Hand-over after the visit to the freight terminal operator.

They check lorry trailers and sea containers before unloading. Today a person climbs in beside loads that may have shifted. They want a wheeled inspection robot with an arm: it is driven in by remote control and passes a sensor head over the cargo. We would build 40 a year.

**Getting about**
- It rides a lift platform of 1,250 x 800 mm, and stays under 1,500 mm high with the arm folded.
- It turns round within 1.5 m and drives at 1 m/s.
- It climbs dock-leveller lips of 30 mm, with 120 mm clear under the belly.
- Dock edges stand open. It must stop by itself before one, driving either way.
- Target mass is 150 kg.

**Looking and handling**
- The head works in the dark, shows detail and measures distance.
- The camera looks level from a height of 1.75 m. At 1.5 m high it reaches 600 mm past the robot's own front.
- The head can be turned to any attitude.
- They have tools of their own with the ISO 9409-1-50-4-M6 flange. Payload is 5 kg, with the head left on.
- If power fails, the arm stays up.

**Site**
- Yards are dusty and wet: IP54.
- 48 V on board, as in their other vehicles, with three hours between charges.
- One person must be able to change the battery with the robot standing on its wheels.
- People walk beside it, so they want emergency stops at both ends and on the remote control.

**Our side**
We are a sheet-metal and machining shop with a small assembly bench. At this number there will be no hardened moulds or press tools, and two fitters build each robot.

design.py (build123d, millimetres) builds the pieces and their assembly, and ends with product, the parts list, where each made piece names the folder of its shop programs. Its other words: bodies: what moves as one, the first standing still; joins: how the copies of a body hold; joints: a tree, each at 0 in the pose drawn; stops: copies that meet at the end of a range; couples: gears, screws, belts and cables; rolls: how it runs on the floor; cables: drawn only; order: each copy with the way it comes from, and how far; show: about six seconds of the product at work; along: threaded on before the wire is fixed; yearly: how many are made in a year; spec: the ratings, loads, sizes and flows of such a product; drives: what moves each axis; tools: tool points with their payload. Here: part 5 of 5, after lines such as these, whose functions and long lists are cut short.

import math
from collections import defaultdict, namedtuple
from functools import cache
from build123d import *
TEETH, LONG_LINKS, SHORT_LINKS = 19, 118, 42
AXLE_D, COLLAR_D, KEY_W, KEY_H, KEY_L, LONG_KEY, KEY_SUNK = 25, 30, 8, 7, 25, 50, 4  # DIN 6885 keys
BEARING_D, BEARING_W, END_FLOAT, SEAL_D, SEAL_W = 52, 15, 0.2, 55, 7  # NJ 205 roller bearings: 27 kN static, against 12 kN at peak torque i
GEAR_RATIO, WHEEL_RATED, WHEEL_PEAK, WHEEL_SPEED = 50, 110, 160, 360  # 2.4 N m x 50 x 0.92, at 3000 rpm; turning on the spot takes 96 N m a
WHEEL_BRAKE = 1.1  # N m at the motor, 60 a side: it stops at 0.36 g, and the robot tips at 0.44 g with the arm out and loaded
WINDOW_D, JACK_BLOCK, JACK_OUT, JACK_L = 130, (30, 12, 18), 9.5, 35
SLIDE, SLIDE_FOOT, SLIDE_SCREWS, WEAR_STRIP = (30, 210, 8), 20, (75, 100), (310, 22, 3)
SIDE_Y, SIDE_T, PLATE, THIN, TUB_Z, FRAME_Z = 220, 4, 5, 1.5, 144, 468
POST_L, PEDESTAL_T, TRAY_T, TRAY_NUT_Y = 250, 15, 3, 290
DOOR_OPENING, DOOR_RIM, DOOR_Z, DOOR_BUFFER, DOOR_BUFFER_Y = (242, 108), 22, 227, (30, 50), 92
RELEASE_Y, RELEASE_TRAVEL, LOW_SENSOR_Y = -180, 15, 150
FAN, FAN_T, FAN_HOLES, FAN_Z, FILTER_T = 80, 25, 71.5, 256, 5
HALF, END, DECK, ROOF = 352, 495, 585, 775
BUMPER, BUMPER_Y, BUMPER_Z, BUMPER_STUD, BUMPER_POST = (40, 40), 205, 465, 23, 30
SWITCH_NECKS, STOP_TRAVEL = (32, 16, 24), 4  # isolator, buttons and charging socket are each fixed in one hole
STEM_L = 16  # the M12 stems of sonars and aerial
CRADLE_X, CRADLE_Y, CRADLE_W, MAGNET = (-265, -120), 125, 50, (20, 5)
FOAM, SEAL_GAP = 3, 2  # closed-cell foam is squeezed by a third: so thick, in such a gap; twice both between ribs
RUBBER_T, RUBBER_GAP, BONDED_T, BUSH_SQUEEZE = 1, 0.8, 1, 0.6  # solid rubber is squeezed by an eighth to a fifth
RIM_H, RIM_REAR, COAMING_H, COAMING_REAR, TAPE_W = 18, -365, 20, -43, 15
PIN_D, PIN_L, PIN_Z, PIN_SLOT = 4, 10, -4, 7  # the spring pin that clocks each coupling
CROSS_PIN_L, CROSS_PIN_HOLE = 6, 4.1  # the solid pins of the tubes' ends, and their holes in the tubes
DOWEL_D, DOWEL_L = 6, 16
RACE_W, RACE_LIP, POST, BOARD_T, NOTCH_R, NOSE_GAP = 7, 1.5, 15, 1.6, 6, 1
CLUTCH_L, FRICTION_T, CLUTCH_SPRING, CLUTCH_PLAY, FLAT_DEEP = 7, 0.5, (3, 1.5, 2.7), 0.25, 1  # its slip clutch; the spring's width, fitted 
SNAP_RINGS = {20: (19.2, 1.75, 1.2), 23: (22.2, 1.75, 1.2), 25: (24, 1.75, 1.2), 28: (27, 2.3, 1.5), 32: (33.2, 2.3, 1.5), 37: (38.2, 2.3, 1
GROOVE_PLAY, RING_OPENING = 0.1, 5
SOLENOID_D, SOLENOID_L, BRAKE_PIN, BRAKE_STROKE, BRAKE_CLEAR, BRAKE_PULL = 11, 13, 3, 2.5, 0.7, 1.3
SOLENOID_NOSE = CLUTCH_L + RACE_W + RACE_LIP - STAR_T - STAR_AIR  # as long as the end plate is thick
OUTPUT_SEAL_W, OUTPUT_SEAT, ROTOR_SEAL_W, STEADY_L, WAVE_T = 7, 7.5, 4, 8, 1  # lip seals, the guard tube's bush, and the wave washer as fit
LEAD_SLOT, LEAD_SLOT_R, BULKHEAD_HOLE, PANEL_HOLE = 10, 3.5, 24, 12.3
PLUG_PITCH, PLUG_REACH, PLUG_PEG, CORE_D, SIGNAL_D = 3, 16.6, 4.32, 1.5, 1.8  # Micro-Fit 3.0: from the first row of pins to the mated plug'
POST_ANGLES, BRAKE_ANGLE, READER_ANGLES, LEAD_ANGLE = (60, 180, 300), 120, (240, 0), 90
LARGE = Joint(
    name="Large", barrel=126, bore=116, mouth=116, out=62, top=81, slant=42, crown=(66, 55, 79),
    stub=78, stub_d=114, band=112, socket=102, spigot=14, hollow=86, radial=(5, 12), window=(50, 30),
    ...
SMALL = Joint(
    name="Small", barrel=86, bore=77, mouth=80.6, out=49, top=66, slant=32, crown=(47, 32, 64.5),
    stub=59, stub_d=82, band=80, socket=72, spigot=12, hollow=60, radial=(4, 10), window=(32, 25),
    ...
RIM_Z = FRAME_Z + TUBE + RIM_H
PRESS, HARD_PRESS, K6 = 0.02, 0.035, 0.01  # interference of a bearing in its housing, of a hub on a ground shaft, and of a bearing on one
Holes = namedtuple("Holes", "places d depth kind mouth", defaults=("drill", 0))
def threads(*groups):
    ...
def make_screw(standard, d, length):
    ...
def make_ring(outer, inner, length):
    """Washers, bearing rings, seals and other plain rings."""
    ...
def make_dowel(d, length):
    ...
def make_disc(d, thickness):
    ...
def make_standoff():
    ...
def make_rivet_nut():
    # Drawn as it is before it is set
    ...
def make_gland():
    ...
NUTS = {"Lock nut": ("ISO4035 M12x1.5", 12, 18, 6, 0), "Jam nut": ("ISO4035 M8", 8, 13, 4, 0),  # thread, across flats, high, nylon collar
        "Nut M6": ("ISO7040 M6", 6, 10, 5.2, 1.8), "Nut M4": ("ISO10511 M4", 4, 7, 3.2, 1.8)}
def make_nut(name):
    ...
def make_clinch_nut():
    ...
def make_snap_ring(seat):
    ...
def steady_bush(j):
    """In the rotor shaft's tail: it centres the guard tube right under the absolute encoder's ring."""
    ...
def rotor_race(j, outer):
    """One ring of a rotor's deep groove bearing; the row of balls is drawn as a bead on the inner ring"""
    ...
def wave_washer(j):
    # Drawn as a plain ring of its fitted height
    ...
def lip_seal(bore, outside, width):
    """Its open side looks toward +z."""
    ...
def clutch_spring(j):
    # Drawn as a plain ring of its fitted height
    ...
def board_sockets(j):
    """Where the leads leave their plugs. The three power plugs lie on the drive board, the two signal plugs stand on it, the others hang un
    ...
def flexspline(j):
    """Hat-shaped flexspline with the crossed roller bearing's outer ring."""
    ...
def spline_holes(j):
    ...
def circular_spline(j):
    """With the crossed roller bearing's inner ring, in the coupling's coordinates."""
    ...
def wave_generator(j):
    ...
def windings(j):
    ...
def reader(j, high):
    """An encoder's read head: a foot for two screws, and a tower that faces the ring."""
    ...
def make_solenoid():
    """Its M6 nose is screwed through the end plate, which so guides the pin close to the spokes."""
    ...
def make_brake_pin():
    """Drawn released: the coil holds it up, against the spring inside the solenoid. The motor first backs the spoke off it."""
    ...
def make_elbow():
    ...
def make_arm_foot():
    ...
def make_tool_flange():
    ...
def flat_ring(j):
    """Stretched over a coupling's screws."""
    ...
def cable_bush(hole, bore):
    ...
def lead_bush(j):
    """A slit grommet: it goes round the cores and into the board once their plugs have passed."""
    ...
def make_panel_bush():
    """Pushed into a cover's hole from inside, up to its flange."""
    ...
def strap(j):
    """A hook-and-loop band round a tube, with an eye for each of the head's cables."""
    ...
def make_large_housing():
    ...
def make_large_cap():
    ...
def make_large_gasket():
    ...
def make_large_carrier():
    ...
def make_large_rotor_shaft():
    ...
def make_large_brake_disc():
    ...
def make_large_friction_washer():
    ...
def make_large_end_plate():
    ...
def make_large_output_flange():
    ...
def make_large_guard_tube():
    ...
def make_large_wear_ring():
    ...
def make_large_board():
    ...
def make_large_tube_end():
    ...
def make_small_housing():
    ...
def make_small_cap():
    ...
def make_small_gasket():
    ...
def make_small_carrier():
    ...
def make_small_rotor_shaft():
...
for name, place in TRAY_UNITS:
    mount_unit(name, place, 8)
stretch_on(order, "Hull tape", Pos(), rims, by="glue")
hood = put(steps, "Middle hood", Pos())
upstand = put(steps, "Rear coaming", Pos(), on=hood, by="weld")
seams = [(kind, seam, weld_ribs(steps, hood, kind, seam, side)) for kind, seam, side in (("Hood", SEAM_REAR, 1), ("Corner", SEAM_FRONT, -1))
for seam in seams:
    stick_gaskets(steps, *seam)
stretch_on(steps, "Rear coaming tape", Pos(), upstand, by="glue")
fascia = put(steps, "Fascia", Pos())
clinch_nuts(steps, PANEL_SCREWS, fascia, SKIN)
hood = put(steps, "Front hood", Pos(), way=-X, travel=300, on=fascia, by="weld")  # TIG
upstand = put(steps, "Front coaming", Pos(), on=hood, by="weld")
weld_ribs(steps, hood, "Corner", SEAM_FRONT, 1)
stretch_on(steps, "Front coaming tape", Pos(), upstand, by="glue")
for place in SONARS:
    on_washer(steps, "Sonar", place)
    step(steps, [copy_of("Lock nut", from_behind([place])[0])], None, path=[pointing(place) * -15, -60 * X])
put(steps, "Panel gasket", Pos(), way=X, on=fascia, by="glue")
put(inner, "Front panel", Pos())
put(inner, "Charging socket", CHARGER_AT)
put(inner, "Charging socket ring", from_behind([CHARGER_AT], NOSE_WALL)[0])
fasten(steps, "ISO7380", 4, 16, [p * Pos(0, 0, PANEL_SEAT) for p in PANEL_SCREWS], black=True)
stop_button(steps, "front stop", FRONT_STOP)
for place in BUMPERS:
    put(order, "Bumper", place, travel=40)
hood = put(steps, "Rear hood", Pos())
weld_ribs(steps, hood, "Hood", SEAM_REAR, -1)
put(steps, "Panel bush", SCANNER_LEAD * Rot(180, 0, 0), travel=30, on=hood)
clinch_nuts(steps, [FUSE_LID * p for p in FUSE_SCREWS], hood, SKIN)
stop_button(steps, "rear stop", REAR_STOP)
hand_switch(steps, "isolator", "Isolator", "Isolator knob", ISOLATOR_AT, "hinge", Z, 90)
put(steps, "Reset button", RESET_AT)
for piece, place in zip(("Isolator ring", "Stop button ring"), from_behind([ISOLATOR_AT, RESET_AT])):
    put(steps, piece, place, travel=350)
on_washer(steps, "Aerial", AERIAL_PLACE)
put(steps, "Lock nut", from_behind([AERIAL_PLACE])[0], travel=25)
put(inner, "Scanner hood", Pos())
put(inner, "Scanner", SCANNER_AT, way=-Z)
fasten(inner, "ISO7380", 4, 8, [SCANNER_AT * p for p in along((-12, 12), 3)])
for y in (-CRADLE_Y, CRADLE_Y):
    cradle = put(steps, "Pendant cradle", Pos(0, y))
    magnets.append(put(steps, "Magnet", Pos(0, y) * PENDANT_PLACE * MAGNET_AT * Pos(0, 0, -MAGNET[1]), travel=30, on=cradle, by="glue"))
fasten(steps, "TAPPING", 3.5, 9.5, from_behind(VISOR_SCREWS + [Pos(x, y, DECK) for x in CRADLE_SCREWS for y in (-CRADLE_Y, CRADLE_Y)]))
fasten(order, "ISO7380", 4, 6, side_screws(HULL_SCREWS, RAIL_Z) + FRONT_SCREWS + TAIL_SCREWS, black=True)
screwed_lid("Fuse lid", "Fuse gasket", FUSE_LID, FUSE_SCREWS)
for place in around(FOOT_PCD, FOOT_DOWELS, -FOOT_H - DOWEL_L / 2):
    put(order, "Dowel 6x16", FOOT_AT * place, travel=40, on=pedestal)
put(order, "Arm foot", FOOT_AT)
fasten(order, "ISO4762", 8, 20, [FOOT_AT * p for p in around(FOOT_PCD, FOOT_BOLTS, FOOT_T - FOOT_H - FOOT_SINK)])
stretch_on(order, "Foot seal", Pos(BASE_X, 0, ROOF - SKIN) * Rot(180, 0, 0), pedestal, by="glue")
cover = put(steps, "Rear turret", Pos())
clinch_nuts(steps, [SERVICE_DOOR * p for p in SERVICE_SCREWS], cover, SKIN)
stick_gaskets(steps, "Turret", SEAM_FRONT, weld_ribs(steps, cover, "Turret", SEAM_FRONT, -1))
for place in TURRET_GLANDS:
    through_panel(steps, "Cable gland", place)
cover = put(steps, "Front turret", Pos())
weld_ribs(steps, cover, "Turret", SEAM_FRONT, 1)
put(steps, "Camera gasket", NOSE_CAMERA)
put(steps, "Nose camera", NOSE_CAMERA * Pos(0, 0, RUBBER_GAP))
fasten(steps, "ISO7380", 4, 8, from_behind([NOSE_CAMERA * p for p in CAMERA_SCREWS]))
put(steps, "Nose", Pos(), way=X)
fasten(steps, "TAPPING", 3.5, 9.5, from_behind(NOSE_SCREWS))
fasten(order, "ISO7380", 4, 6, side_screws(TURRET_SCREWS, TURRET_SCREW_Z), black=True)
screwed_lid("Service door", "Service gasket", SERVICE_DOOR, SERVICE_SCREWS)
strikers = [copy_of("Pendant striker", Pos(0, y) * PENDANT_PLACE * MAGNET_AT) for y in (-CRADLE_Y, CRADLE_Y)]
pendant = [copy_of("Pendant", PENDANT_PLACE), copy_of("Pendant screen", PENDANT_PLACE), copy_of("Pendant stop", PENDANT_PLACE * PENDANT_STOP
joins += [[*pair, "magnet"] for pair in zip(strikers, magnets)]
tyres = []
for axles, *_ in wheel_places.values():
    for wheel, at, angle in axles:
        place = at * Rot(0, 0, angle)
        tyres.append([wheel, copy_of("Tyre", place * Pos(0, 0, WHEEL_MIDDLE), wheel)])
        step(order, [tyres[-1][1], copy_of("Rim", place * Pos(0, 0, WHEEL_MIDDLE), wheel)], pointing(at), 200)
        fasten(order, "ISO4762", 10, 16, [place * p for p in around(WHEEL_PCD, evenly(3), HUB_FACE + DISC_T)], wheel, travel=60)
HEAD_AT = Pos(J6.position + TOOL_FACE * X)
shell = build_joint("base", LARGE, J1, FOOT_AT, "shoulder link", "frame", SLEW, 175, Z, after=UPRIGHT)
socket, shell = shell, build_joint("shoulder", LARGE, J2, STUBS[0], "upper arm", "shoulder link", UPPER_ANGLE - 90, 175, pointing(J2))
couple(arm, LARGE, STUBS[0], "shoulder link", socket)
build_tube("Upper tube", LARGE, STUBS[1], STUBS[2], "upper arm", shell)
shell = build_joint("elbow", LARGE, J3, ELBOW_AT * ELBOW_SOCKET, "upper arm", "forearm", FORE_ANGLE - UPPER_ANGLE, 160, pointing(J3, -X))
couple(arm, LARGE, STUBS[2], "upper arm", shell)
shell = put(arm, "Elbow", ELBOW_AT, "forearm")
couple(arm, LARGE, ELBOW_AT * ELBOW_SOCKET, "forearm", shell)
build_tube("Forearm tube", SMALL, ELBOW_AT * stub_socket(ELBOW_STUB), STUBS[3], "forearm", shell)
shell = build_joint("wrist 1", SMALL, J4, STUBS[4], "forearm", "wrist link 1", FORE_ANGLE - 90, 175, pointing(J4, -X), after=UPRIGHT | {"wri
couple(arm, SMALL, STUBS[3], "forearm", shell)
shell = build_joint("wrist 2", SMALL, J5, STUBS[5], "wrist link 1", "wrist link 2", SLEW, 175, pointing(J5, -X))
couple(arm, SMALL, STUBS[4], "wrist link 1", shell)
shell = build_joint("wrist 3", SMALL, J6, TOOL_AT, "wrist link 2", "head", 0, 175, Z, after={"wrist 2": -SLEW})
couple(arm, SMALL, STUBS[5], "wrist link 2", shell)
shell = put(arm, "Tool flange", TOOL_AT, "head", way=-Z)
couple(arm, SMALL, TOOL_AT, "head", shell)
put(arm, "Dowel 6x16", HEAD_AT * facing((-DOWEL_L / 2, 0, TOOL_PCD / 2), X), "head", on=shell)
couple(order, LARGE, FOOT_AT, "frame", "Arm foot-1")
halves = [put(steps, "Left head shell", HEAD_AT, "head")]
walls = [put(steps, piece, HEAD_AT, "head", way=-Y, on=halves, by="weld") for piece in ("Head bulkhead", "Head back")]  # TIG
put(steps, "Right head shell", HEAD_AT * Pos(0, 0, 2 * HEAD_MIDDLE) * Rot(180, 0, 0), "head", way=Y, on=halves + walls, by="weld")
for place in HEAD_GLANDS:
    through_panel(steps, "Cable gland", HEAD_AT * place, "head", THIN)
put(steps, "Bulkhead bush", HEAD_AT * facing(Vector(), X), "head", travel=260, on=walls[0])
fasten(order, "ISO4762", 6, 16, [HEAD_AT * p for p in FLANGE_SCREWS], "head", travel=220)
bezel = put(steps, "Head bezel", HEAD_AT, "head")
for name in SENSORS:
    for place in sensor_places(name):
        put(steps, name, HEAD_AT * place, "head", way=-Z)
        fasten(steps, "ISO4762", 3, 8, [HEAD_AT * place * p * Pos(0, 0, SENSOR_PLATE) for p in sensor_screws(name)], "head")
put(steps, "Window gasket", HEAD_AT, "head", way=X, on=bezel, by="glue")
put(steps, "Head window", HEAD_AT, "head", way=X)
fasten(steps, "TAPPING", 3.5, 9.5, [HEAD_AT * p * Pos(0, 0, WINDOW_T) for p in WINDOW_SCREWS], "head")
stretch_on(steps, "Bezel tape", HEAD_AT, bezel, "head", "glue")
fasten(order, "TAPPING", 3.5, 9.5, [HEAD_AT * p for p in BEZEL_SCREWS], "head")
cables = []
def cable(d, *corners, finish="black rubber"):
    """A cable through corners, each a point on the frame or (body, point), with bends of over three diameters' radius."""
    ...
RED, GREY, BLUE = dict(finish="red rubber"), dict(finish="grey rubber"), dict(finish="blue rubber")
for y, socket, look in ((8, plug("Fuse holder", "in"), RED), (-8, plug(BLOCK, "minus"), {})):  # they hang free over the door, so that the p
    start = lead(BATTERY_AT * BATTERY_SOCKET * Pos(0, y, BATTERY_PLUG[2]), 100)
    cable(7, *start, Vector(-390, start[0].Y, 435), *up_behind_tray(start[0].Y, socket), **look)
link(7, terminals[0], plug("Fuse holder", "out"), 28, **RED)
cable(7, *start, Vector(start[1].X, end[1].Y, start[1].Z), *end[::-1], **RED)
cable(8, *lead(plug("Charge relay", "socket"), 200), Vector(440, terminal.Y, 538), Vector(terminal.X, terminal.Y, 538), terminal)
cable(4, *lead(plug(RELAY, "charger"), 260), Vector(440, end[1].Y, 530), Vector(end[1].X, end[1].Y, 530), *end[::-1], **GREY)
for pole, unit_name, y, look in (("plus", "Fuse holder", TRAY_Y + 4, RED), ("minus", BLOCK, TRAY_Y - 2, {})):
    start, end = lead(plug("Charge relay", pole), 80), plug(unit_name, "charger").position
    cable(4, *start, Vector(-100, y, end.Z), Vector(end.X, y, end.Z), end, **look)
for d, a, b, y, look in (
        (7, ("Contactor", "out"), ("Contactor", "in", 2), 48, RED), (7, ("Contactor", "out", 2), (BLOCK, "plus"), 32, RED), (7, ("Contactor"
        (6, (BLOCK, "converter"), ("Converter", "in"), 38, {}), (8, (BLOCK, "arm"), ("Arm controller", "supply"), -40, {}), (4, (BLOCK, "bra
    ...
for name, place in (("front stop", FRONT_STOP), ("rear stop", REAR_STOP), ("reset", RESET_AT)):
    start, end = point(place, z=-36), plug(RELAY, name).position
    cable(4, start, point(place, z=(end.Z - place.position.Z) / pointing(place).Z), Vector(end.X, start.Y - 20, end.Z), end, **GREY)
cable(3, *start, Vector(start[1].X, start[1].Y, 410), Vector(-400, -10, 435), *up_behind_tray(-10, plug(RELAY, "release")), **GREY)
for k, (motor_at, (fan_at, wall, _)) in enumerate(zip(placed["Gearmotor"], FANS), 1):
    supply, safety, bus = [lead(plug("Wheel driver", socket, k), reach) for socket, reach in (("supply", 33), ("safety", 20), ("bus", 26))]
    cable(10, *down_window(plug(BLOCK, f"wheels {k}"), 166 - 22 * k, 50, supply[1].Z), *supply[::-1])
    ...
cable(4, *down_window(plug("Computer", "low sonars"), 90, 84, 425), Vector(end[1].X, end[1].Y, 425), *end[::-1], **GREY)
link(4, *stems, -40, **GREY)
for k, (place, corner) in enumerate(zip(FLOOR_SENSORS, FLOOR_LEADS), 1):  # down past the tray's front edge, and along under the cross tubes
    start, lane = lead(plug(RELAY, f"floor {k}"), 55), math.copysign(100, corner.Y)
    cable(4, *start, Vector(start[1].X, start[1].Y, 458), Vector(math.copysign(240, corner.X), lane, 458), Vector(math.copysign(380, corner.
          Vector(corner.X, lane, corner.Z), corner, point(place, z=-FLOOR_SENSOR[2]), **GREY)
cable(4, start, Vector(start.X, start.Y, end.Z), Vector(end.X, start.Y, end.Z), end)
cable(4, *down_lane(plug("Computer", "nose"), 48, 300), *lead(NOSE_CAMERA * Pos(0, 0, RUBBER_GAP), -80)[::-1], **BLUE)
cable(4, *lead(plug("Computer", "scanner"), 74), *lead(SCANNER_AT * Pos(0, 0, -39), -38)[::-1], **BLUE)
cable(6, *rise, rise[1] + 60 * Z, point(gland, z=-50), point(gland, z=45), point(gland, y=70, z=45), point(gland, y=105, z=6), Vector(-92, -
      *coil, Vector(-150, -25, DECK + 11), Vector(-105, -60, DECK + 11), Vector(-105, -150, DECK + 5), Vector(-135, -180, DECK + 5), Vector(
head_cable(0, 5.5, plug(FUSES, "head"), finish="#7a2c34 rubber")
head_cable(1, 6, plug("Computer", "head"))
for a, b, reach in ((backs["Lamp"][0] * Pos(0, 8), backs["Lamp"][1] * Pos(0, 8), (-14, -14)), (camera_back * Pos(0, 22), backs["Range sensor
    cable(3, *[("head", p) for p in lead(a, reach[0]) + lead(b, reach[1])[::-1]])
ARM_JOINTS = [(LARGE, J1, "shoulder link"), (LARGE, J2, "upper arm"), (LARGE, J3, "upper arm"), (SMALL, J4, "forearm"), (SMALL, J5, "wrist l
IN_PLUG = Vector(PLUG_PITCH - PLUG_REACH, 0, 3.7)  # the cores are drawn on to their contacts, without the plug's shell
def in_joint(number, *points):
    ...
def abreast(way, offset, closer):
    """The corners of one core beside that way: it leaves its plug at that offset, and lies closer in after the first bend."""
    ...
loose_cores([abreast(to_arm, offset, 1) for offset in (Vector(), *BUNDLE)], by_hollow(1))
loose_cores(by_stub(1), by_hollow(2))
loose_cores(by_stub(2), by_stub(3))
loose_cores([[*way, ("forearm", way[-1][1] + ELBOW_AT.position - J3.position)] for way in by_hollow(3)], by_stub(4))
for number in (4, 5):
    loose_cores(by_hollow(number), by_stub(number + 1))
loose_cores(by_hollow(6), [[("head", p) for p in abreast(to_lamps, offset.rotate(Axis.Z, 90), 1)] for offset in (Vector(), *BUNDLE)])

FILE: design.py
for number, (j, at, body) in enumerate(ARM_JOINTS, 1):
    sockets, level, under, out = board_sockets(j), j.board + BOARD_T + 2.5, j.board * Z, X.rotate(Axis.Z, LEAD_ANGLE)
    bend, slot, head = j.motor_plug + 3.4 * j.wire, j.post_r + 1.5, j.stack + j.stack_l + j.overhang / 2
    way = [out * r + z * Z for r, z in ((j.motor_plug + IN_PLUG.X, level), (bend, level), (bend, level - 5 * j.wire), (slot, level - 5 * j.wire - 6), (slot, head + 6), (j.stator_d / 2 - 1.8, head))]
    for k, look in zip((-1, 0, 1), (RED, {}, BLUE)):  # the three phases: from the plug round the board's edge, and down the slot
        cable(j.wire, *in_joint(number, *abreast(way, Z.cross(out) * k * PLUG_PITCH, (j.wire + 0.1) / PLUG_PITCH)), **look)
    cable(1.3, *in_joint(number, sockets["speed"] + (j.deck + 5.5) * Z, sockets["speed"] + under), **GREY)
    cable(1.3, *in_joint(number, (sockets["angle"].X, -2.5, j.deck + 9), sockets["angle"] + (j.deck + 9) * Z, sockets["angle"] + under), **GREY)
    for k, look in zip((-1, 1), (RED, {})):
        apart, high = Vector(0.7 * k, 0).rotate(Axis.Z, BRAKE_ANGLE), (j.deck + 6) * Z
        side = Vector(j.brake_r + 1, SOLENOID_D / 2 - 0.15).rotate(Axis.Z, BRAKE_ANGLE)
        cable(1.2, *in_joint(number, *[p + apart for p in (side + high, sockets["brake"] + high, sockets["brake"] + under)]), **look)


# ================================================================ the pieces
def made(name, material, finish, *holes, **more):
    return {name: {"folder": name.lower().replace(" ", "_"), "material": material, "finish": finish, **({"threads": threads(*holes)} if holes else {}), **more}}


def bought(name, title, material, finish, grams, *holes, **more):
    return {name: {"bought": title, "material": material, "finish": finish, "grams": grams, **({"threads": threads(*holes)} if holes else {}), **more}}


def stud(d, pitch, z0, z1, male=True):
    return {"male": male, "d": d, "pitch": pitch, "from": [0, 0, z0], "to": [0, 0, z1]}


STEEL, SHEET, BAR, CAST = "mild steel S235", "aluminium 5052-H32", "aluminium 6061-T6", "aluminium A356"
FRAME_PAINT, WHITE, NAVY, GRAPHITE = "#d0d3d9 paint", "#dfe1e6 paint", "#1d2868 paint", "#55575b paint"
pieces = {}
for name in ("Right side plate", "Left side plate"):
    pieces |= made(name, "structural steel S355", FRAME_PAINT)
for name in ("Hatch frame", "Door frame", "Battery runner", "Bumper post", "Motor mount", "Jack block", "Cross tube", "Hull rail", "Front bar",
             "Hull rim", "Wheel well roof", "Post", "Turret rail", "Floor bracket", "Pedestal plate", "Belly pan"):
    pieces |= made(name, STEEL, FRAME_PAINT)
for name in ("Rear hood", "Middle hood", "Front hood", "Fascia", "Fuse lid", "Service door", "Rear turret", "Front turret", "Hood rib", "Corner rib", "Turret rib", "Rear coaming", "Front coaming"):
    pieces |= made(name, SHEET, WHITE)
for name in ("Left head shell", "Right head shell", "Head back", "Head bulkhead"):
    pieces |= made(name, SHEET, NAVY)
for name in ("Belly hatch", "Battery stop", "Battery door", "Battery strap", "Equipment tray"):
    pieces |= made(name, SHEET, "aluminium")
for name in ("Hatch gasket", "Door gasket", "Window gasket", "Battery pad", "Hood gasket", "Corner gasket", "Turret gasket", "Panel gasket", "Foot seal", "Large gasket", "Small gasket"):
    pieces |= made(name, "foam", "black foam")  # closed-cell EPDM
for name in ("Bearing housing", "Shoe hub", "Arm foot", "Tool flange", "Upper tube", "Forearm tube"):
    pieces |= made(name, BAR, "anodised aluminium")
for name in ("Long spacer", "Short spacer", "End washer"):
    pieces |= made(name, "steel C45", "#b98f3e zinc steel")
for name, colour in (("Nose", WHITE), ("Front panel", "black plastic"), ("Scanner hood", "#1f3f8a paint"), ("Pendant cradle", "black plastic"), ("Head bezel", NAVY)):
    pieces |= made(name, "PA12", colour)
pieces |= made("Stub axle", "alloy steel 42CrMo4", "blackened steel") | made("Wheel hub", "steel C45", "#b98f3e zinc steel") | made("Chain shoe", "acetal (POM)", "white plastic")
pieces |= made("Elbow", CAST, GRAPHITE) | made("Head window", "acrylic", "clear") | made("Camera gasket", "rubber", "black rubber")
pieces |= made("Fuse gasket", "rubber", "black rubber") | made("Service gasket", "rubber", "black rubber") | made("Shoe slide", STEEL, "zinc steel") | made("Motor plate", STEEL, "zinc steel")
for j, frame, motor, grams in ((LARGE, 25, "76 x 26, bore 38, 48 V, 2 N m, 500 W", (560, 470, 120, 270, 150, 176, 42, 2.8)), (SMALL, 17, "50 x 14, bore 26, 48 V, 0.42 N m, 130 W", (230, 190, 45, 69, 43, 49, 19, 0.8))):
    size, reducer = j.name, f"strain wave reducer {frame}, 100 to 1, high-torque hat type with crossed roller bearing, {j.peak} N m peak"
    for part in ("carrier", "end plate", "output flange", "guard tube", "tube end"):
        pieces |= made(f"{size} {part}", BAR, "anodised aluminium")
    pieces |= made(f"{size} housing", CAST, GRAPHITE) | made(f"{size} cap", "PA12", "#213272 paint")
    pieces |= made(f"{size} rotor shaft", "alloy steel 42CrMo4", "steel") | made(f"{size} brake disc", "spring steel", "blackened steel") | made(f"{size} friction washer", "phosphor bronze", "bronze")
    pieces |= made(f"{size} wear ring", "acetal (POM)", "black plastic") | made(f"{size} board", "FR4", "green")
    pieces |= bought(f"{size} flexspline", reducer, "alloy steel", "grey steel", grams[0])
    pieces |= bought(f"{size} circular spline", reducer, "alloy steel", "bright steel", grams[1], spline_holes(j))
    pieces |= bought(f"{size} wave generator", reducer, "bearing steel", "bright steel", grams[2])
    pieces |= bought(f"{size} stator", f"frameless torque motor {motor}", "laminated silicon steel", "steel", grams[3])
    pieces |= bought(f"{size} windings", f"frameless torque motor {motor}", "copper, potted", "copper", grams[4])
    pieces |= bought(f"{size} rotor", f"frameless torque motor {motor}", "steel ring with neodymium magnets", "nickel", grams[5])
    for kind, sort in (("speed", "incremental"), ("angle", "absolute")):
        pieces |= bought(f"{size} {kind} ring", f"magnetic code ring {j.encoder_d}, {sort}", "steel", "black steel", j.encoder_d / 2)
        pieces |= bought(f"{size} {kind} reader", f"{sort} encoder read head for ring {j.encoder_d}, 3.3 V", "PBT", "black plastic", 3)
    pieces |= bought(f"{size} clutch spring", f"wave spring washer for a shaft of {j.star_seat}, {CLUTCH_SPRING[2]} high when free, {j.clutch} N at {CLUTCH_SPRING[1]}", "spring steel", "steel", grams[7])
    pieces |= bought(f"{size} lead bush", f"slit cable grommet for a hole of {j.lead_hole} in {BOARD_T} mm", "silicone", "black rubber", 0.3)
    pieces |= bought(f"{size} output seal", "rotary shaft seal {} x {} x {}, type AS, nbr".format(*j.output_seal, OUTPUT_SEAL_W), "rubber NBR", "black rubber", grams[6])
    pieces |= bought(f"{size} rotor seal", "rotary shaft seal {} x {} x {}, type G, nbr".format(*j.rotor_seal, ROTOR_SEAL_W), "rubber NBR", "black rubber", 2)
    pieces |= bought(f"{size} steady bush", f"PTFE-lined wrapped plain bush {j.guard[0]} x {j.guard[0] + 2} x {STEADY_L}", "bronze", "bronze", 3)
    pieces |= bought(f"{size} wave washer", f"wave spring washer for a bearing of {j.race[1]}, {j.preload[0]} high when free, {j.preload[1]} N at {WAVE_T}", "spring steel", "blackened steel", 0.6)
    pieces |= bought(f"{size} flat ring", f"flat sealing ring {j.band} x {j.spigot}", "rubber EPDM", "#3c3e42 rubber", j.band / 14)
    pieces |= bought(f"{size} cable strap", f"hook-and-loop cable strap for tube {j.tube[0]}", "fabric", "white fabric", 5)
screws_used["Cap screw M10x16"]["finish"], screws_used["Button screw M10x20"]["finish"] = "zinc steel", "#b98f3e zinc steel"
for ring, grams in (("outer", 105), ("inner", 40)):
    pieces |= bought(f"Bearing NJ205 {ring} ring", "cylindrical roller bearing NJ 205, 25 x 52 x 15, greased", "bearing steel", "bright steel", grams)
for seat, (d, wide, thick) in SNAP_RINGS.items():
    title = f"{'shaft circlip, flat snap ring DIN 9925' if d < seat else 'bore circlip, flat snap ring DIN 9926'} {seat} x {thick}, groove {d} x {thick + GROOVE_PLAY:g}"
    pieces |= bought(f"Snap ring {seat}", title, "spring steel", "blackened steel", round(seat * wide * thick / 42, 1), flexible=True)
for number in (6805, 6804):  # sealed on both sides, with C3 clearance
    pieces |= {f"Bearing {number} {ring} ring": {"bought": f"BEARING {number}"} for ring in ("outer", "inner")}
pieces |= screws_used | {"Washer M6": {"bought": "ISO7089 M6"}, "Washer M8": {"bought": "ISO7089 M8"}, "Dowel 6x16": {"bought": "ISO2338 6x16"}, "Clinch nut": {"bought": "CLINCH M4"},
                         "Dowel 4x6": {"bought": "ISO2338 4x6", "finish": "stainless steel"},
                         "Cable gland": {"bought": "GLAND M12", "finish": "black plastic"}, "Magnet": {"bought": "MAGNET 20x5"}} | {name: {"bought": nut[0]} for name, nut in NUTS.items()}
for name, width, grams in (("Hull tape", TAPE_W, 20), ("Rear coaming tape", TAPE_W, 8), ("Front coaming tape", TAPE_W, 6), ("Bezel tape", BEZEL_TAPE, 2)):
    pieces |= bought(name, f"self-adhesive EPDM foam sealing tape {width} x {FOAM}, cut for the {name.lower()[:-5]}", "foam", "black foam", grams)
SOLENOID = f"tubular pull solenoid 12 V 1.5 W, 24 W at 6% duty, 11 x 13, spring return, stroke {BRAKE_STROKE}"
GEARMOTOR = f"servo gearmotor 48 V 750 W, planetary {GEAR_RATIO} to 1, with encoder and spring brake of {WHEEL_BRAKE} N m with hand release"
RELEASE = f"twist-locking pull knob for two Bowden wires, M16 neck, stroke {RELEASE_TRAVEL}, with a 2 NC switch, 24 V 1 A"
ISOLATOR, STOP = "battery isolator switch 100 A, one-hole fixing", "latching emergency stop switch, M16 neck, 30 mm mushroom, 2 NC, 24 V 3 A"
WHEEL, TEACH = "pneumatic wheel 400 x 120 with block tread, on a 7 inch three-bolt steel rim", "teach pendant with 12 inch touch screen and emergency stop, 24 V 15 W"
for entry in (
        bought("Brake solenoid", SOLENOID, "steel", "zinc steel", 8, threads=[stud(6, 1, 0, -SOLENOID_NOSE)]), bought("Brake pin", SOLENOID, "hardened steel", "steel", 1.5),
        bought("Standoff", "male-female hexagon standoff M3 x 15 + 12", "brass", "nickel", 3, threads=[stud(3, 0.5, 0, -12), *threads(Holes([Pos(0, 0, POST)], 3, 12, "tap"))]),
        bought("Rivet nut", "short blind rivet nut M5 x 10, flat head, steel", "zinc steel", "zinc steel", 2, Holes([Pos(0, 0, -3.5)], 5, 5.5, "tap")),
        bought("Gearmotor", GEARMOTOR, "steel and aluminium", "black paint", 6200, GEARBOX_HOLES), bought("Gearmotor shaft", GEARMOTOR, "alloy steel", "steel", 350, MOTOR_SHAFT_HOLE),
        bought("Sprocket", "hub sprocket 08B-1 z19, bored 25 H7 with keyway 8, without set screws", "steel C45", "steel", 590), bought("Parallel key", "parallel key DIN6885 A 8 x 7 x 25, steel C45", "steel C45", "steel", 10),
        bought("Long chain", f"roller chain ISO 606 08B-1, loop of {LONG_LINKS} links", "steel", "grey steel", 1050), bought("Short chain", f"roller chain ISO 606 08B-1, loop of {SHORT_LINKS} links", "steel", "grey steel", 355),
        bought("Shaft seal", "rotary shaft seal 30 x 55 x 7, type AS, nbr", "rubber NBR", "black rubber", 14),
        bought("Inner seal", "rotary shaft seal 32 x 52 x 7, type A, nbr", "rubber NBR", "black rubber", 12),
        bought("Double sprocket", "double hub sprocket for two single chains 08B-1 z19, bored 25 H7 with keyway 8, without set screws", "steel C45", "steel", 1180),
        bought("Long key", f"parallel key DIN6885 A 8 x 7 x {LONG_KEY}, steel C45", "steel C45", "steel", 21),
        bought("Wear strip", "self-adhesive polyurethane rubber wear strip {} x {} x {}".format(*WEAR_STRIP), "TPU", "black rubber", 24),
        bought("Bumper", "rubber buffer {} x {} with an M8 steel stud".format(*BUMPER), "rubber NR", "black rubber", 90, threads=[stud(8, 1.25, 0, -BUMPER_STUD)]),
        bought("Door buffer", "rubber buffer {} x {} with an M6 steel insert".format(*DOOR_BUFFER), "rubber NR", "black rubber", 50, DOOR_BUFFER_THREAD),
        bought("Battery plug", "keyed two-pole battery plug 120 A, touch-safe", "PC", "grey plastic", 45),
        bought("Brake release", RELEASE, "steel", "zinc steel", 60, threads=[stud(SWITCH_NECKS[1], 1, 0, -12)]), bought("Release knob", RELEASE, "steel", "black plastic", 20),
        bought("Reset button", "sealed push button, M16 neck, 1 NO, 24 V 1 A", "PA6", "blue plastic", 12, threads=[stud(SWITCH_NECKS[1], 1, 0, -12)]),
        bought("Floor sensor", "time-of-flight distance sensor 24 V 1 W, 1.5 m, 10 ms, IP67, with two self-tested outputs", "PBT", "black plastic", 25, FLOOR_SENSOR_HOLES),
        bought("Sealing washer", f"flat rubber washer 12 x 24 x {RUBBER_T}", "rubber EPDM", "black rubber", 0.4),
        bought("Tyre", WHEEL, "rubber NR", "black rubber", 2900), bought("Rim", WHEEL, "steel", "black paint", 1400),
        bought("Battery", "lithium battery pack 48 V 30 Ah with protection board, thermistor, handle and socket", "lithium cells in a steel case", "#27415e paint", 15000),
        bought("Wheel driver", "servo driver 48 V 30 A, CAN, with two-channel safe torque off, a safe direction output and a separately fed brake output", "aluminium", "black anodised aluminium", 650),
        bought("Brake resistor", "brake resistor 5 ohm 100 W, aluminium clad", "aluminium", "aluminium", 220),
        bought("Computer", "fanless computer 24 V 35 W with inertial unit", "aluminium", "black anodised aluminium", 1300),
        bought("Arm controller", "robot arm controller 48 V 20 A, with a separate 24 V logic supply", "aluminium", "grey paint", 2400),
        bought("Radio", "radio modem 24 V 5 W with a two-channel remote stop, and its handset with a latching stop button", "aluminium", "blue paint", 220), bought("Converter", "DC-DC converter 48 V to 24 V 240 W", "aluminium", "aluminium", 520),
        bought("Safety relay", "configurable safety relay 24 V with 16 two-channel inputs, monitored reset, feedback loop and eight timed contacts", "PA6", "yellow plastic", 450), bought("Contactor", "DC contactor 100 A with precharge and mirror contact, coil 24 V", "PA6", "black plastic", 330),
        bought("Distribution block", "two-pole distribution block 125 A with two plus bars and fuses 30, 30, 15, 10 and 2 A", "PA6", "grey plastic", 320), bought("Fuse holder", "two-way fuse holder 58 V with fuses 80 and 20 A", "PA6", "black plastic", 90),
        bought("Fuse block", "six-way blade fuse block 32 V with minus bar and fuses 4, 3, 3, 1, 1 and 1 A", "PA6", "black plastic", 110),
        bought("Charge relay", "DC power relay 60 V 25 A, two poles, coil 12 V", "PA6", "black plastic", 90),
        bought("Fan", "axial fan 80 x 80 x 25, 24 V 2 W", "PBT", "black plastic", 85), bought("Fan filter", "fan filter cassette 80, IP54", "ABS", "black plastic", 20),
        bought("Isolator", ISOLATOR, "PA6", "black plastic", 100, threads=[stud(SWITCH_NECKS[0], 1.5, 0, -12)]), bought("Isolator knob", ISOLATOR, "PA6", "black plastic", 15),
        bought("Isolator ring", "fixing ring M32 x 1.5", "PA6", "black plastic", 3, threads=[stud(SWITCH_NECKS[0], 1.5, 0, 5, False)]),
        bought("Stop button", STOP, "PA6", "black plastic", 18, threads=[stud(SWITCH_NECKS[1], 1, 0, -12)]), bought("Stop mushroom", STOP, "PA6", "#a3201c plastic", 7),
        bought("Stop button ring", "fixing ring M16 x 1", "PA6", "black plastic", 1, threads=[stud(SWITCH_NECKS[1], 1, 0, 4, False)]),
        bought("Charging socket", "charging socket 58 V 25 A, two poles and two pilot pins, with a 2 NC switch that the plug opens, sealed, with cap, M24 neck", "PA6", "black plastic", 45, threads=[stud(SWITCH_NECKS[2], 1.5, 0, -12)]),
        bought("Charging socket ring", "fixing ring M24 x 1.5", "PA6", "black plastic", 2, threads=[stud(SWITCH_NECKS[2], 1.5, 0, 5, False)]),
        bought("Spring pin", "slotted spring pin ISO 8752 4 x 10, heavy duty", "spring steel", "blackened steel", 0.6),
        bought("Bonded seal M6", "bonded seal M6, 6.7 x 11 x 1, nitrile", "zinc steel", "zinc steel", 0.4), bought("Bonded seal M4", "bonded seal M4, 4.5 x 7 x 1, nitrile", "zinc steel", "zinc steel", 0.2),
        bought("Fan gasket", f"silicone gasket for an {FAN} mm fan, {RUBBER_T} thick", "silicone", "black rubber", 3),
        bought("Service plug", f"blanking plug for a hole of {WINDOW_D} in a {SIDE_T} mm plate", "rubber EPDM", "black rubber", 60),
        bought("Window edging", f"edge protector strip for {TRAY_T} mm sheet", "rubber EPDM", "black rubber", 5),
        bought("Panel bush", f"sealing cable bush for a hole of {PANEL_HOLE} and a cable of 4", "silicone", "black rubber", 1),
        bought("Bulkhead bush", f"cable bush for a hole of {BULKHEAD_HOLE}", "silicone", "black rubber", 0.5),
        bought("Sonar", "ultrasonic range sensor 24 V, M12 stem", "PBT", "black plastic", 25, threads=[stud(12, 1.5, 0, -STEM_L)]),
        bought("Aerial", "low-profile puck aerial, M12 stud", "ASA", "black plastic", 45, threads=[stud(12, 1.5, 0, -STEM_L)]),
        bought("Scanner", "laser scanner 24 V 3 W", "PC", "black plastic", 90, SCANNER_HOLES), bought("Nose camera", "driving camera 24 V 3 W", "aluminium", "black anodised aluminium", 160, NOSE_CAMERA_HOLES),
        bought("Pendant", TEACH, "ABS", "#9fcfe0 plastic", 1600), bought("Pendant screen", TEACH, "glass", "#15181d plastic", 140), bought("Pendant stop", TEACH, "PA6", "#a3201c plastic", 20),
        bought("Pendant striker", TEACH, "mild steel", "zinc steel", 6),
        bought("Zoom camera", "zoom block camera 24 V 5 W", "aluminium", "black anodised aluminium", 320, sensor_holes("Zoom camera")),
        bought("Lamp", "diffuse LED lamp 48 V 4 W, dimmed over CAN", "aluminium", "aluminium", 70, sensor_holes("Lamp")),
        bought("Range sensor", "laser range sensor 24 V 1 W", "ABS", "black plastic", 40, sensor_holes("Range sensor"))):
    pieces |= entry

def copies(name, piece):
    return [place * piece for place in placed[name]]


if __name__ == "__main__":
    assembly = Compound(children=[
        *copies("Belly pan", make_belly_pan()),  # Belly pan
        *copies("Clinch nut", make_clinch_nut()),  # Clinch nut
        *copies("Right side plate", make_right_side_plate()),  # Right side plate
        *copies("Left side plate", make_left_side_plate()),  # Left side plate
        *copies("Hatch frame", make_hatch_frame()),  # Hatch frame
        *copies("Door frame", make_door_frame()),  # Door frame
        *copies("Battery runner", make_battery_runner()),  # Battery runner
        *copies("Motor mount", make_motor_mount()),  # Motor mount
        *copies("Jack block", make_jack_block()),  # Jack block
        *copies("Cross tube", make_cross_tube()),  # Cross tube
        *copies("Front bar", make_front_bar()),  # Front bar
        *copies("Bumper post", make_bumper_post()),  # Bumper post
        *copies("Hull rail", make_hull_rail()),  # Hull rail
        *copies("Wheel well roof", make_wheel_well_roof()),  # Wheel well roof
        *copies("Hull rim", make_hull_rim()),  # Hull rim
        *copies("Post", make_post()),  # Post
        *copies("Turret rail", make_turret_rail()),  # Turret rail
        *copies("Pedestal plate", make_pedestal_plate()),  # Pedestal plate
        *copies("Rivet nut", make_rivet_nut()),  # Rivet nut
        *copies("Wheel driver", unit("Wheel driver")),  # Wheel driver
        *copies("Button screw M4x6", make_screw("ISO7380", 4, 6)),  # Button screw M4x6
        *copies("Brake resistor", unit("Brake resistor")),  # Brake resistor
        *copies("Gearmotor", make_gearmotor()),  # Gearmotor
        *copies("Gearmotor shaft", make_gearmotor_shaft()),  # Gearmotor shaft
        *copies("Washer M6", make_ring(12, 6.4, 1.6)),  # Washer M6
        *copies("Cap screw M6x16", make_screw("ISO4762", 6, 16)),  # Cap screw M6x16
        *copies("Motor plate", make_motor_plate()),  # Motor plate
        *copies("Cap screw M6x20", make_screw("ISO4762", 6, 20)),  # Cap screw M6x20
        *copies("Jam nut", make_nut("Jam nut")),  # Jam nut
        *copies("Sprocket", make_sprocket()),  # Sprocket
        *copies("Double sprocket", make_double_sprocket()),  # Double sprocket
        *copies("End washer", make_end_washer()),  # End washer
        *copies("Button screw M10x20", make_screw("ISO7380", 10, 20)),  # Button screw M10x20
        *copies("Bearing housing", make_bearing_housing()),  # Bearing housing
        *copies("Bearing NJ205 outer ring", make_ring(BEARING_D, 34.1, BEARING_W)),  # Bearing NJ205 outer ring
        *copies("Bearing NJ205 inner ring", make_ring(33.6, AXLE_D, BEARING_W)),  # Bearing NJ205 inner ring
        *copies("Shaft seal", make_ring(SEAL_D, COLLAR_D, SEAL_W)),  # Shaft seal
        *copies("Inner seal", lip_seal(SPACER_D, BEARING_D, SEAL_W)),  # Inner seal
        *copies("Stub axle", make_stub_axle()),  # Stub axle
        *copies("Long spacer", make_long_spacer()),  # Long spacer
        *copies("Short spacer", make_short_spacer()),  # Short spacer
        *copies("Parallel key", make_key()),  # Parallel key
        *copies("Long key", make_key(LONG_KEY)),  # Long key
        *copies("Wheel hub", make_wheel_hub()),  # Wheel hub
        *copies("Cap screw M8x20", make_screw("ISO4762", 8, 20)),  # Cap screw M8x20
        *copies("Short chain", make_short_chain()),  # Short chain
        *copies("Long chain", make_long_chain()),  # Long chain
        *copies("Shoe hub", make_shoe_hub()),  # Shoe hub
        *copies("Chain shoe", make_chain_shoe()),  # Chain shoe
        *copies("Shoe slide", make_shoe_slide()),  # Shoe slide
        *copies("Cap screw M8x35", make_screw("ISO4762", 8, 35)),  # Cap screw M8x35
        *copies("Washer M8", make_ring(16, 8.4, 1.6)),  # Washer M8
        *copies("Cap screw M8x16", make_screw("ISO4762", 8, 16)),  # Cap screw M8x16
        *copies("Wear strip", make_wear_strip()),  # Wear strip
        *copies("Service plug", make_service_plug()),  # Service plug
        *copies("Fan", make_fan()),  # Fan
        *copies("Fan gasket", make_fan_gasket()),  # Fan gasket
        *copies("Fan filter", make_fan_filter()),  # Fan filter
        *copies("Bonded seal M4", make_ring(7, 4.5, BONDED_T)),  # Bonded seal M4
        *copies("Button screw M4x40", make_screw("ISO7380", 4, 40)),  # Button screw M4x40
        *copies("Nut M4", make_nut("Nut M4")),  # Nut M4
        *copies("Button screw M4x45", make_screw("ISO7380", 4, 45)),  # Button screw M4x45
        *copies("Floor bracket", make_floor_bracket()),  # Floor bracket
        *copies("Floor sensor", make_floor_sensor()),  # Floor sensor
        *copies("Sealing washer", make_ring(24, 12.2, RUBBER_T)),  # Sealing washer
        *copies("Brake release", make_brake_release()),  # Brake release
        *copies("Release knob", make_release_knob()),  # Release knob
        *copies("Hatch gasket", make_hatch_gasket()),  # Hatch gasket
        *copies("Belly hatch", make_belly_hatch()),  # Belly hatch
        *copies("Battery stop", make_battery_stop()),  # Battery stop
        *copies("Battery", make_battery()),  # Battery
        *copies("Battery pad", make_battery_pad()),  # Battery pad
        *copies("Battery strap", make_battery_strap()),  # Battery strap
        *copies("Battery plug", make_battery_plug()),  # Battery plug
        *copies("Door gasket", make_door_gasket()),  # Door gasket
        *copies("Battery door", make_battery_door()),  # Battery door
        *copies("Door buffer", make_door_buffer()),  # Door buffer
        *copies("Button screw M6x10", make_screw("ISO7380", 6, 10)),  # Button screw M6x10
        *copies("Bonded seal M6", make_ring(11, 6.7, BONDED_T)),  # Bonded seal M6
        *copies("Button screw M6x16", make_screw("ISO7380", 6, 16)),  # Button screw M6x16
        *copies("Nut M6", make_nut("Nut M6")),  # Nut M6
        *copies("Button screw M4x10", make_screw("ISO7380", 4, 10)),  # Button screw M4x10
        *copies("Equipment tray", make_equipment_tray()),  # Equipment tray
        *copies("Window edging", make_window_edging()),  # Window edging
        *copies("Button screw M5x16", make_screw("ISO7380", 5, 16)),  # Button screw M5x16
        *copies("Computer", unit("Computer")),  # Computer
        *copies("Button screw M4x8", make_screw("ISO7380", 4, 8)),  # Button screw M4x8
        *copies("Arm controller", unit("Arm controller")),  # Arm controller
        *copies("Radio", unit("Radio")),  # Radio
        *copies("Converter", unit("Converter")),  # Converter
        *copies("Safety relay", unit("Safety relay")),  # Safety relay
        *copies("Contactor", unit("Contactor")),  # Contactor
        *copies("Distribution block", unit("Distribution block")),  # Distribution block
        *copies("Fuse holder", unit("Fuse holder")),  # Fuse holder
        *copies("Fuse block", unit("Fuse block")),  # Fuse block
        *copies("Charge relay", unit("Charge relay")),  # Charge relay
        *copies("Hull tape", tape(HULL_RIM, RIM_Z)),  # Hull tape
        *copies("Middle hood", make_middle_hood()),  # Middle hood
        *copies("Rear coaming", make_rear_coaming()),  # Rear coaming
        *copies("Hood rib", make_hood_rib()),  # Hood rib
        *copies("Corner rib", make_corner_rib()),  # Corner rib
        *copies("Hood gasket", make_hood_gasket()),  # Hood gasket
        *copies("Corner gasket", make_corner_gasket()),  # Corner gasket
        *copies("Rear coaming tape", tape(REAR_COAMING, DECK + COAMING_H)),  # Rear coaming tape
        *copies("Fascia", make_fascia()),  # Fascia
        *copies("Front hood", make_front_hood()),  # Front hood
        *copies("Front coaming", make_front_coaming()),  # Front coaming
        *copies("Front coaming tape", tape(FRONT_COAMING, DECK + COAMING_H)),  # Front coaming tape
        *copies("Sonar", make_sonar()),  # Sonar
        *copies("Lock nut", make_nut("Lock nut")),  # Lock nut
        *copies("Panel gasket", make_panel_gasket()),  # Panel gasket
        *copies("Front panel", make_front_panel()),  # Front panel
        *copies("Bumper", make_bumper()),  # Bumper
        *copies("Isolator knob", make_isolator_knob()),  # Isolator knob
        *copies("Isolator", make_isolator()),  # Isolator
        *copies("Stop mushroom", make_stop_mushroom()),  # Stop mushroom
        *copies("Stop button", make_stop_button()),  # Stop button
        *copies("Charging socket", make_charging_socket()),  # Charging socket
        *copies("Isolator ring", make_ring(40, SWITCH_NECKS[0], 5)),  # Isolator ring
        *copies("Stop button ring", make_ring(22, SWITCH_NECKS[1], 4)),  # Stop button ring
        *copies("Charging socket ring", make_ring(32, SWITCH_NECKS[2], 5)),  # Charging socket ring
        *copies("Black button screw M4x16", make_screw("ISO7380", 4, 16)),  # Black button screw M4x16
        *copies("Rear hood", make_rear_hood()),  # Rear hood
        *copies("Panel bush", make_panel_bush()),  # Panel bush
        *copies("Reset button", make_reset_button()),  # Reset button
        *copies("Fuse gasket", make_fuse_gasket()),  # Fuse gasket
        *copies("Fuse lid", make_fuse_lid()),  # Fuse lid
        *copies("Scanner hood", make_scanner_hood()),  # Scanner hood
        *copies("Scanner", make_scanner()),  # Scanner
        *copies("Pendant cradle", make_pendant_cradle()),  # Pendant cradle
        *copies("Magnet", make_disc(*MAGNET)),  # Magnet
        *copies("Tapping screw 3.5x9.5", make_screw("TAPPING", 3.5, 9.5)),  # Tapping screw 3.5x9.5
        *copies("Black button screw M4x6", make_screw("ISO7380", 4, 6)),  # Black button screw M4x6
        *copies("Dowel 6x16", make_dowel(DOWEL_D, DOWEL_L)),  # Dowel 6x16
        *copies("Arm foot", make_arm_foot()),  # Arm foot
        *copies("Foot seal", make_foot_seal()),  # Foot seal
        *copies("Rear turret", make_rear_turret()),  # Rear turret
        *copies("Service gasket", make_service_gasket()),  # Service gasket
        *copies("Service door", make_service_door()),  # Service door
        *copies("Turret rib", make_turret_rib()),  # Turret rib
        *copies("Turret gasket", make_turret_gasket()),  # Turret gasket
        *copies("Cable gland", make_gland()),  # Cable gland
        *copies("Aerial", make_aerial()),  # Aerial
        *copies("Front turret", make_front_turret()),  # Front turret
        *copies("Camera gasket", make_camera_gasket()),  # Camera gasket
        *copies("Nose camera", make_nose_camera()),  # Nose camera
        *copies("Nose", make_nose()),  # Nose
        *copies("Pendant striker", make_disc(*STRIKER)),  # Pendant striker
        *copies("Pendant", make_pendant()),  # Pendant
        *copies("Pendant screen", make_pendant_screen()),  # Pendant screen
        *copies("Pendant stop", make_pendant_stop()),  # Pendant stop
        *copies("Tyre", make_tyre()),  # Tyre
        *copies("Rim", make_rim()),  # Rim
        *copies("Cap screw M10x16", make_screw("ISO4762", 10, 16)),  # Cap screw M10x16
        *copies("Large carrier", make_large_carrier()),  # Large carrier
        *copies("Large lead bush", lead_bush(LARGE)),  # Large lead bush
        *copies("Bearing 6805 outer ring", rotor_race(LARGE, True)),  # Bearing 6805 outer ring
        *copies("Bearing 6805 inner ring", rotor_race(LARGE, False)),  # Bearing 6805 inner ring
        *copies("Large stator", make_ring(LARGE.stator_d, LARGE.gap_d, LARGE.stack_l)),  # Large stator
        *copies("Large windings", windings(LARGE)),  # Large windings
        *copies("Large rotor shaft", make_large_rotor_shaft()),  # Large rotor shaft
        *copies("Large rotor", make_ring(LARGE.gap_d - 1.2, LARGE.rotor_bore, LARGE.stack_l + 4)),  # Large rotor
        *copies("Large friction washer", make_large_friction_washer()),  # Large friction washer
        *copies("Large clutch spring", clutch_spring(LARGE)),  # Large clutch spring
        *copies("Snap ring 25", make_snap_ring(25)),  # Snap ring 25
        *copies("Snap ring 28", make_snap_ring(28)),  # Snap ring 28
        *copies("Snap ring 37", make_snap_ring(37)),  # Snap ring 37
        *copies("Large brake disc", make_large_brake_disc()),  # Large brake disc
        *copies("Large end plate", make_large_end_plate()),  # Large end plate
        *copies("Standoff", make_standoff()),  # Standoff
        *copies("Brake solenoid", make_solenoid()),  # Brake solenoid
        *copies("Brake pin", make_brake_pin()),  # Brake pin
        *copies("Large flexspline", flexspline(LARGE)),  # Large flexspline
        *copies("Large circular spline", circular_spline(LARGE)),  # Large circular spline
        *copies("Large wave generator", wave_generator(LARGE)),  # Large wave generator
        *copies("Large housing", make_large_housing()),  # Large housing
        *copies("Cap screw M4x35", make_screw("ISO4762", 4, 35)),  # Cap screw M4x35
        *copies("Large output flange", make_large_output_flange()),  # Large output flange
        *copies("Large guard tube", make_large_guard_tube()),  # Large guard tube
        *copies("Large steady bush", steady_bush(LARGE)),  # Large steady bush
        *copies("Large wave washer", wave_washer(LARGE)),  # Large wave washer
        *copies("Large output seal", lip_seal(*LARGE.output_seal, OUTPUT_SEAL_W)),  # Large output seal
        *copies("Large rotor seal", lip_seal(*LARGE.rotor_seal, ROTOR_SEAL_W)),  # Large rotor seal
        *copies("Large wear ring", make_large_wear_ring()),  # Large wear ring
        *copies("Spring pin", make_ring(PIN_D + PRESS, PIN_D - 1.6, PIN_L)),  # Spring pin
        *copies("Cap screw M4x12", make_screw("ISO4762", 4, 12)),  # Cap screw M4x12
        *copies("Large speed ring", make_ring(LARGE.encoder_d, LARGE.race[0] - 1, 4)),  # Large speed ring
        *copies("Large angle ring", make_ring(LARGE.encoder_d, LARGE.guard[0] - 1, 4)),  # Large angle ring
        *copies("Large speed reader", reader(LARGE, 5.5)),  # Large speed reader
        *copies("Cap screw M3x8", make_screw("ISO4762", 3, 8)),  # Cap screw M3x8
        *copies("Large angle reader", reader(LARGE, 11.5)),  # Large angle reader
        *copies("Large board", make_large_board()),  # Large board
        *copies("Large gasket", make_large_gasket()),  # Large gasket
        *copies("Large cap", make_large_cap()),  # Large cap
        *copies("Countersunk screw M5x12", make_screw("ISO10642", 5, 12)),  # Countersunk screw M5x12
        *copies("Large flat ring", flat_ring(LARGE)),  # Large flat ring
        *copies("Upper tube", make_upper_tube()),  # Upper tube
        *copies("Large tube end", make_large_tube_end()),  # Large tube end
        *copies("Dowel 4x6", make_dowel(PIN_D, CROSS_PIN_L)),  # Dowel 4x6
        *copies("Large cable strap", strap(LARGE)),  # Large cable strap
        *copies("Elbow", make_elbow()),  # Elbow
        *copies("Forearm tube", make_forearm_tube()),  # Forearm tube
        *copies("Small tube end", make_small_tube_end()),  # Small tube end
        *copies("Countersunk screw M4x10", make_screw("ISO10642", 4, 10)),  # Countersunk screw M4x10
        *copies("Small flat ring", flat_ring(SMALL)),  # Small flat ring
        *copies("Small cable strap", strap(SMALL)),  # Small cable strap

        *copies("Small carrier", make_small_carrier()),  # Small carrier
        *copies("Bearing 6804 outer ring", rotor_race(SMALL, True)),  # Bearing 6804 outer ring
        *copies("Bearing 6804 inner ring", rotor_race(SMALL, False)),  # Bearing 6804 inner ring
        *copies("Small stator", make_ring(SMALL.stator_d, SMALL.gap_d, SMALL.stack_l)),  # Small stator
        *copies("Small windings", windings(SMALL)),  # Small windings
        *copies("Small rotor shaft", make_small_rotor_shaft()),  # Small rotor shaft
        *copies("Small rotor", make_ring(SMALL.gap_d - 1.2, SMALL.rotor_bore, SMALL.stack_l + 4)),  # Small rotor
        *copies("Small friction washer", make_small_friction_washer()),  # Small friction washer
        *copies("Small clutch spring", clutch_spring(SMALL)),  # Small clutch spring
        *copies("Snap ring 20", make_snap_ring(20)),  # Snap ring 20
        *copies("Snap ring 23", make_snap_ring(23)),  # Snap ring 23
        *copies("Snap ring 32", make_snap_ring(32)),  # Snap ring 32
        *copies("Small lead bush", lead_bush(SMALL)),  # Small lead bush
        *copies("Small brake disc", make_small_brake_disc()),  # Small brake disc
        *copies("Small end plate", make_small_end_plate()),  # Small end plate
        *copies("Small flexspline", flexspline(SMALL)),  # Small flexspline
        *copies("Small circular spline", circular_spline(SMALL)),  # Small circular spline
        *copies("Small wave generator", wave_generator(SMALL)),  # Small wave generator
        *copies("Small housing", make_small_housing()),  # Small housing
        *copies("Cap screw M3x25", make_screw("ISO4762", 3, 25)),  # Cap screw M3x25
        *copies("Small output flange", make_small_output_flange()),  # Small output flange
        *copies("Small guard tube", make_small_guard_tube()),  # Small guard tube
        *copies("Small steady bush", steady_bush(SMALL)),  # Small steady bush
        *copies("Small wave washer", wave_washer(SMALL)),  # Small wave washer
        *copies("Small output seal", lip_seal(*SMALL.output_seal, OUTPUT_SEAL_W)),  # Small output seal
        *copies("Small rotor seal", lip_seal(*SMALL.rotor_seal, ROTOR_SEAL_W)),  # Small rotor seal
        *copies("Small wear ring", make_small_wear_ring()),  # Small wear ring
        *copies("Cap screw M3x10", make_screw("ISO4762", 3, 10)),  # Cap screw M3x10
        *copies("Small speed ring", make_ring(SMALL.encoder_d, SMALL.race[0] - 1, 4)),  # Small speed ring
        *copies("Small angle ring", make_ring(SMALL.encoder_d, SMALL.guard[0] - 1, 4)),  # Small angle ring
        *copies("Small speed reader", reader(SMALL, 5.5)),  # Small speed reader
        *copies("Small angle reader", reader(SMALL, 11.5)),  # Small angle reader
        *copies("Small board", make_small_board()),  # Small board
        *copies("Small gasket", make_small_gasket()),  # Small gasket
        *copies("Small cap", make_small_cap()),  # Small cap
        *copies("Tool flange", make_tool_flange()),  # Tool flange
        *copies("Left head shell", make_left_head_shell()),  # Left head shell
        *copies("Head bulkhead", make_head_bulkhead()),  # Head bulkhead
        *copies("Head back", make_head_back()),  # Head back
        *copies("Right head shell", make_right_head_shell()),  # Right head shell
        *copies("Bulkhead bush", cable_bush(BULKHEAD_HOLE, BULKHEAD_HOLE - 2)),  # Bulkhead bush
        *copies("Head bezel", make_head_bezel()),  # Head bezel
        *copies("Zoom camera", sensor("Zoom camera")),  # Zoom camera
        *copies("Lamp", sensor("Lamp")),  # Lamp
        *copies("Range sensor", sensor("Range sensor")),  # Range sensor
        *copies("Window gasket", make_window_gasket()),  # Window gasket
        *copies("Head window", make_head_window()),  # Head window
        *copies("Bezel tape", make_bezel_tape()),  # Bezel tape
    ])

product = {
    "name": "Wheeled cargo-inspection robot with a six-axis arm",
    "yearly": 40,
    "pieces": pieces,
    "bodies": dict(bodies),
    "joins": joins,
    "joints": joints,
    "stops": stops,
    "couples": couples,
    "drives": drives,
    "rolls": {"along": [1, 0, 0], "wheels": tyres},
    "tools": [{"on": "Tool flange-1", "at": HEAD_AT.position, "payload_kg": 5}],
    "cables": cables,
    "order": order,
    "show": [{"move": {"roll": 500}, "seconds": 1.3},  # in quick motion: the arm controller holds the large joints to 50 degrees a second
             {"move": {"shoulder": -105, "elbow": 75, "wrist 1": -30}, "seconds": 1.6},
             {"move": {"base": 22, "wrist 1": 0, "wrist 2": -85}, "seconds": 1},
             {"move": {"base": 45, "wrist 2": 95, "wrist 3": 15}, "seconds": 1.6},
             {"move": {"base": 0, "wrist 1": -30, "wrist 2": 0, "wrist 3": 0}, "seconds": 1},
             {"move": {"shoulder": 0, "elbow": 0, "wrist 1": 0}, "seconds": 1.4},
             {"move": {"roll": 0}, "seconds": 1}],
    "spec": {"grams": 150000, "size": [None, 720, 1340], "volts": 48, "ip": 54},
}
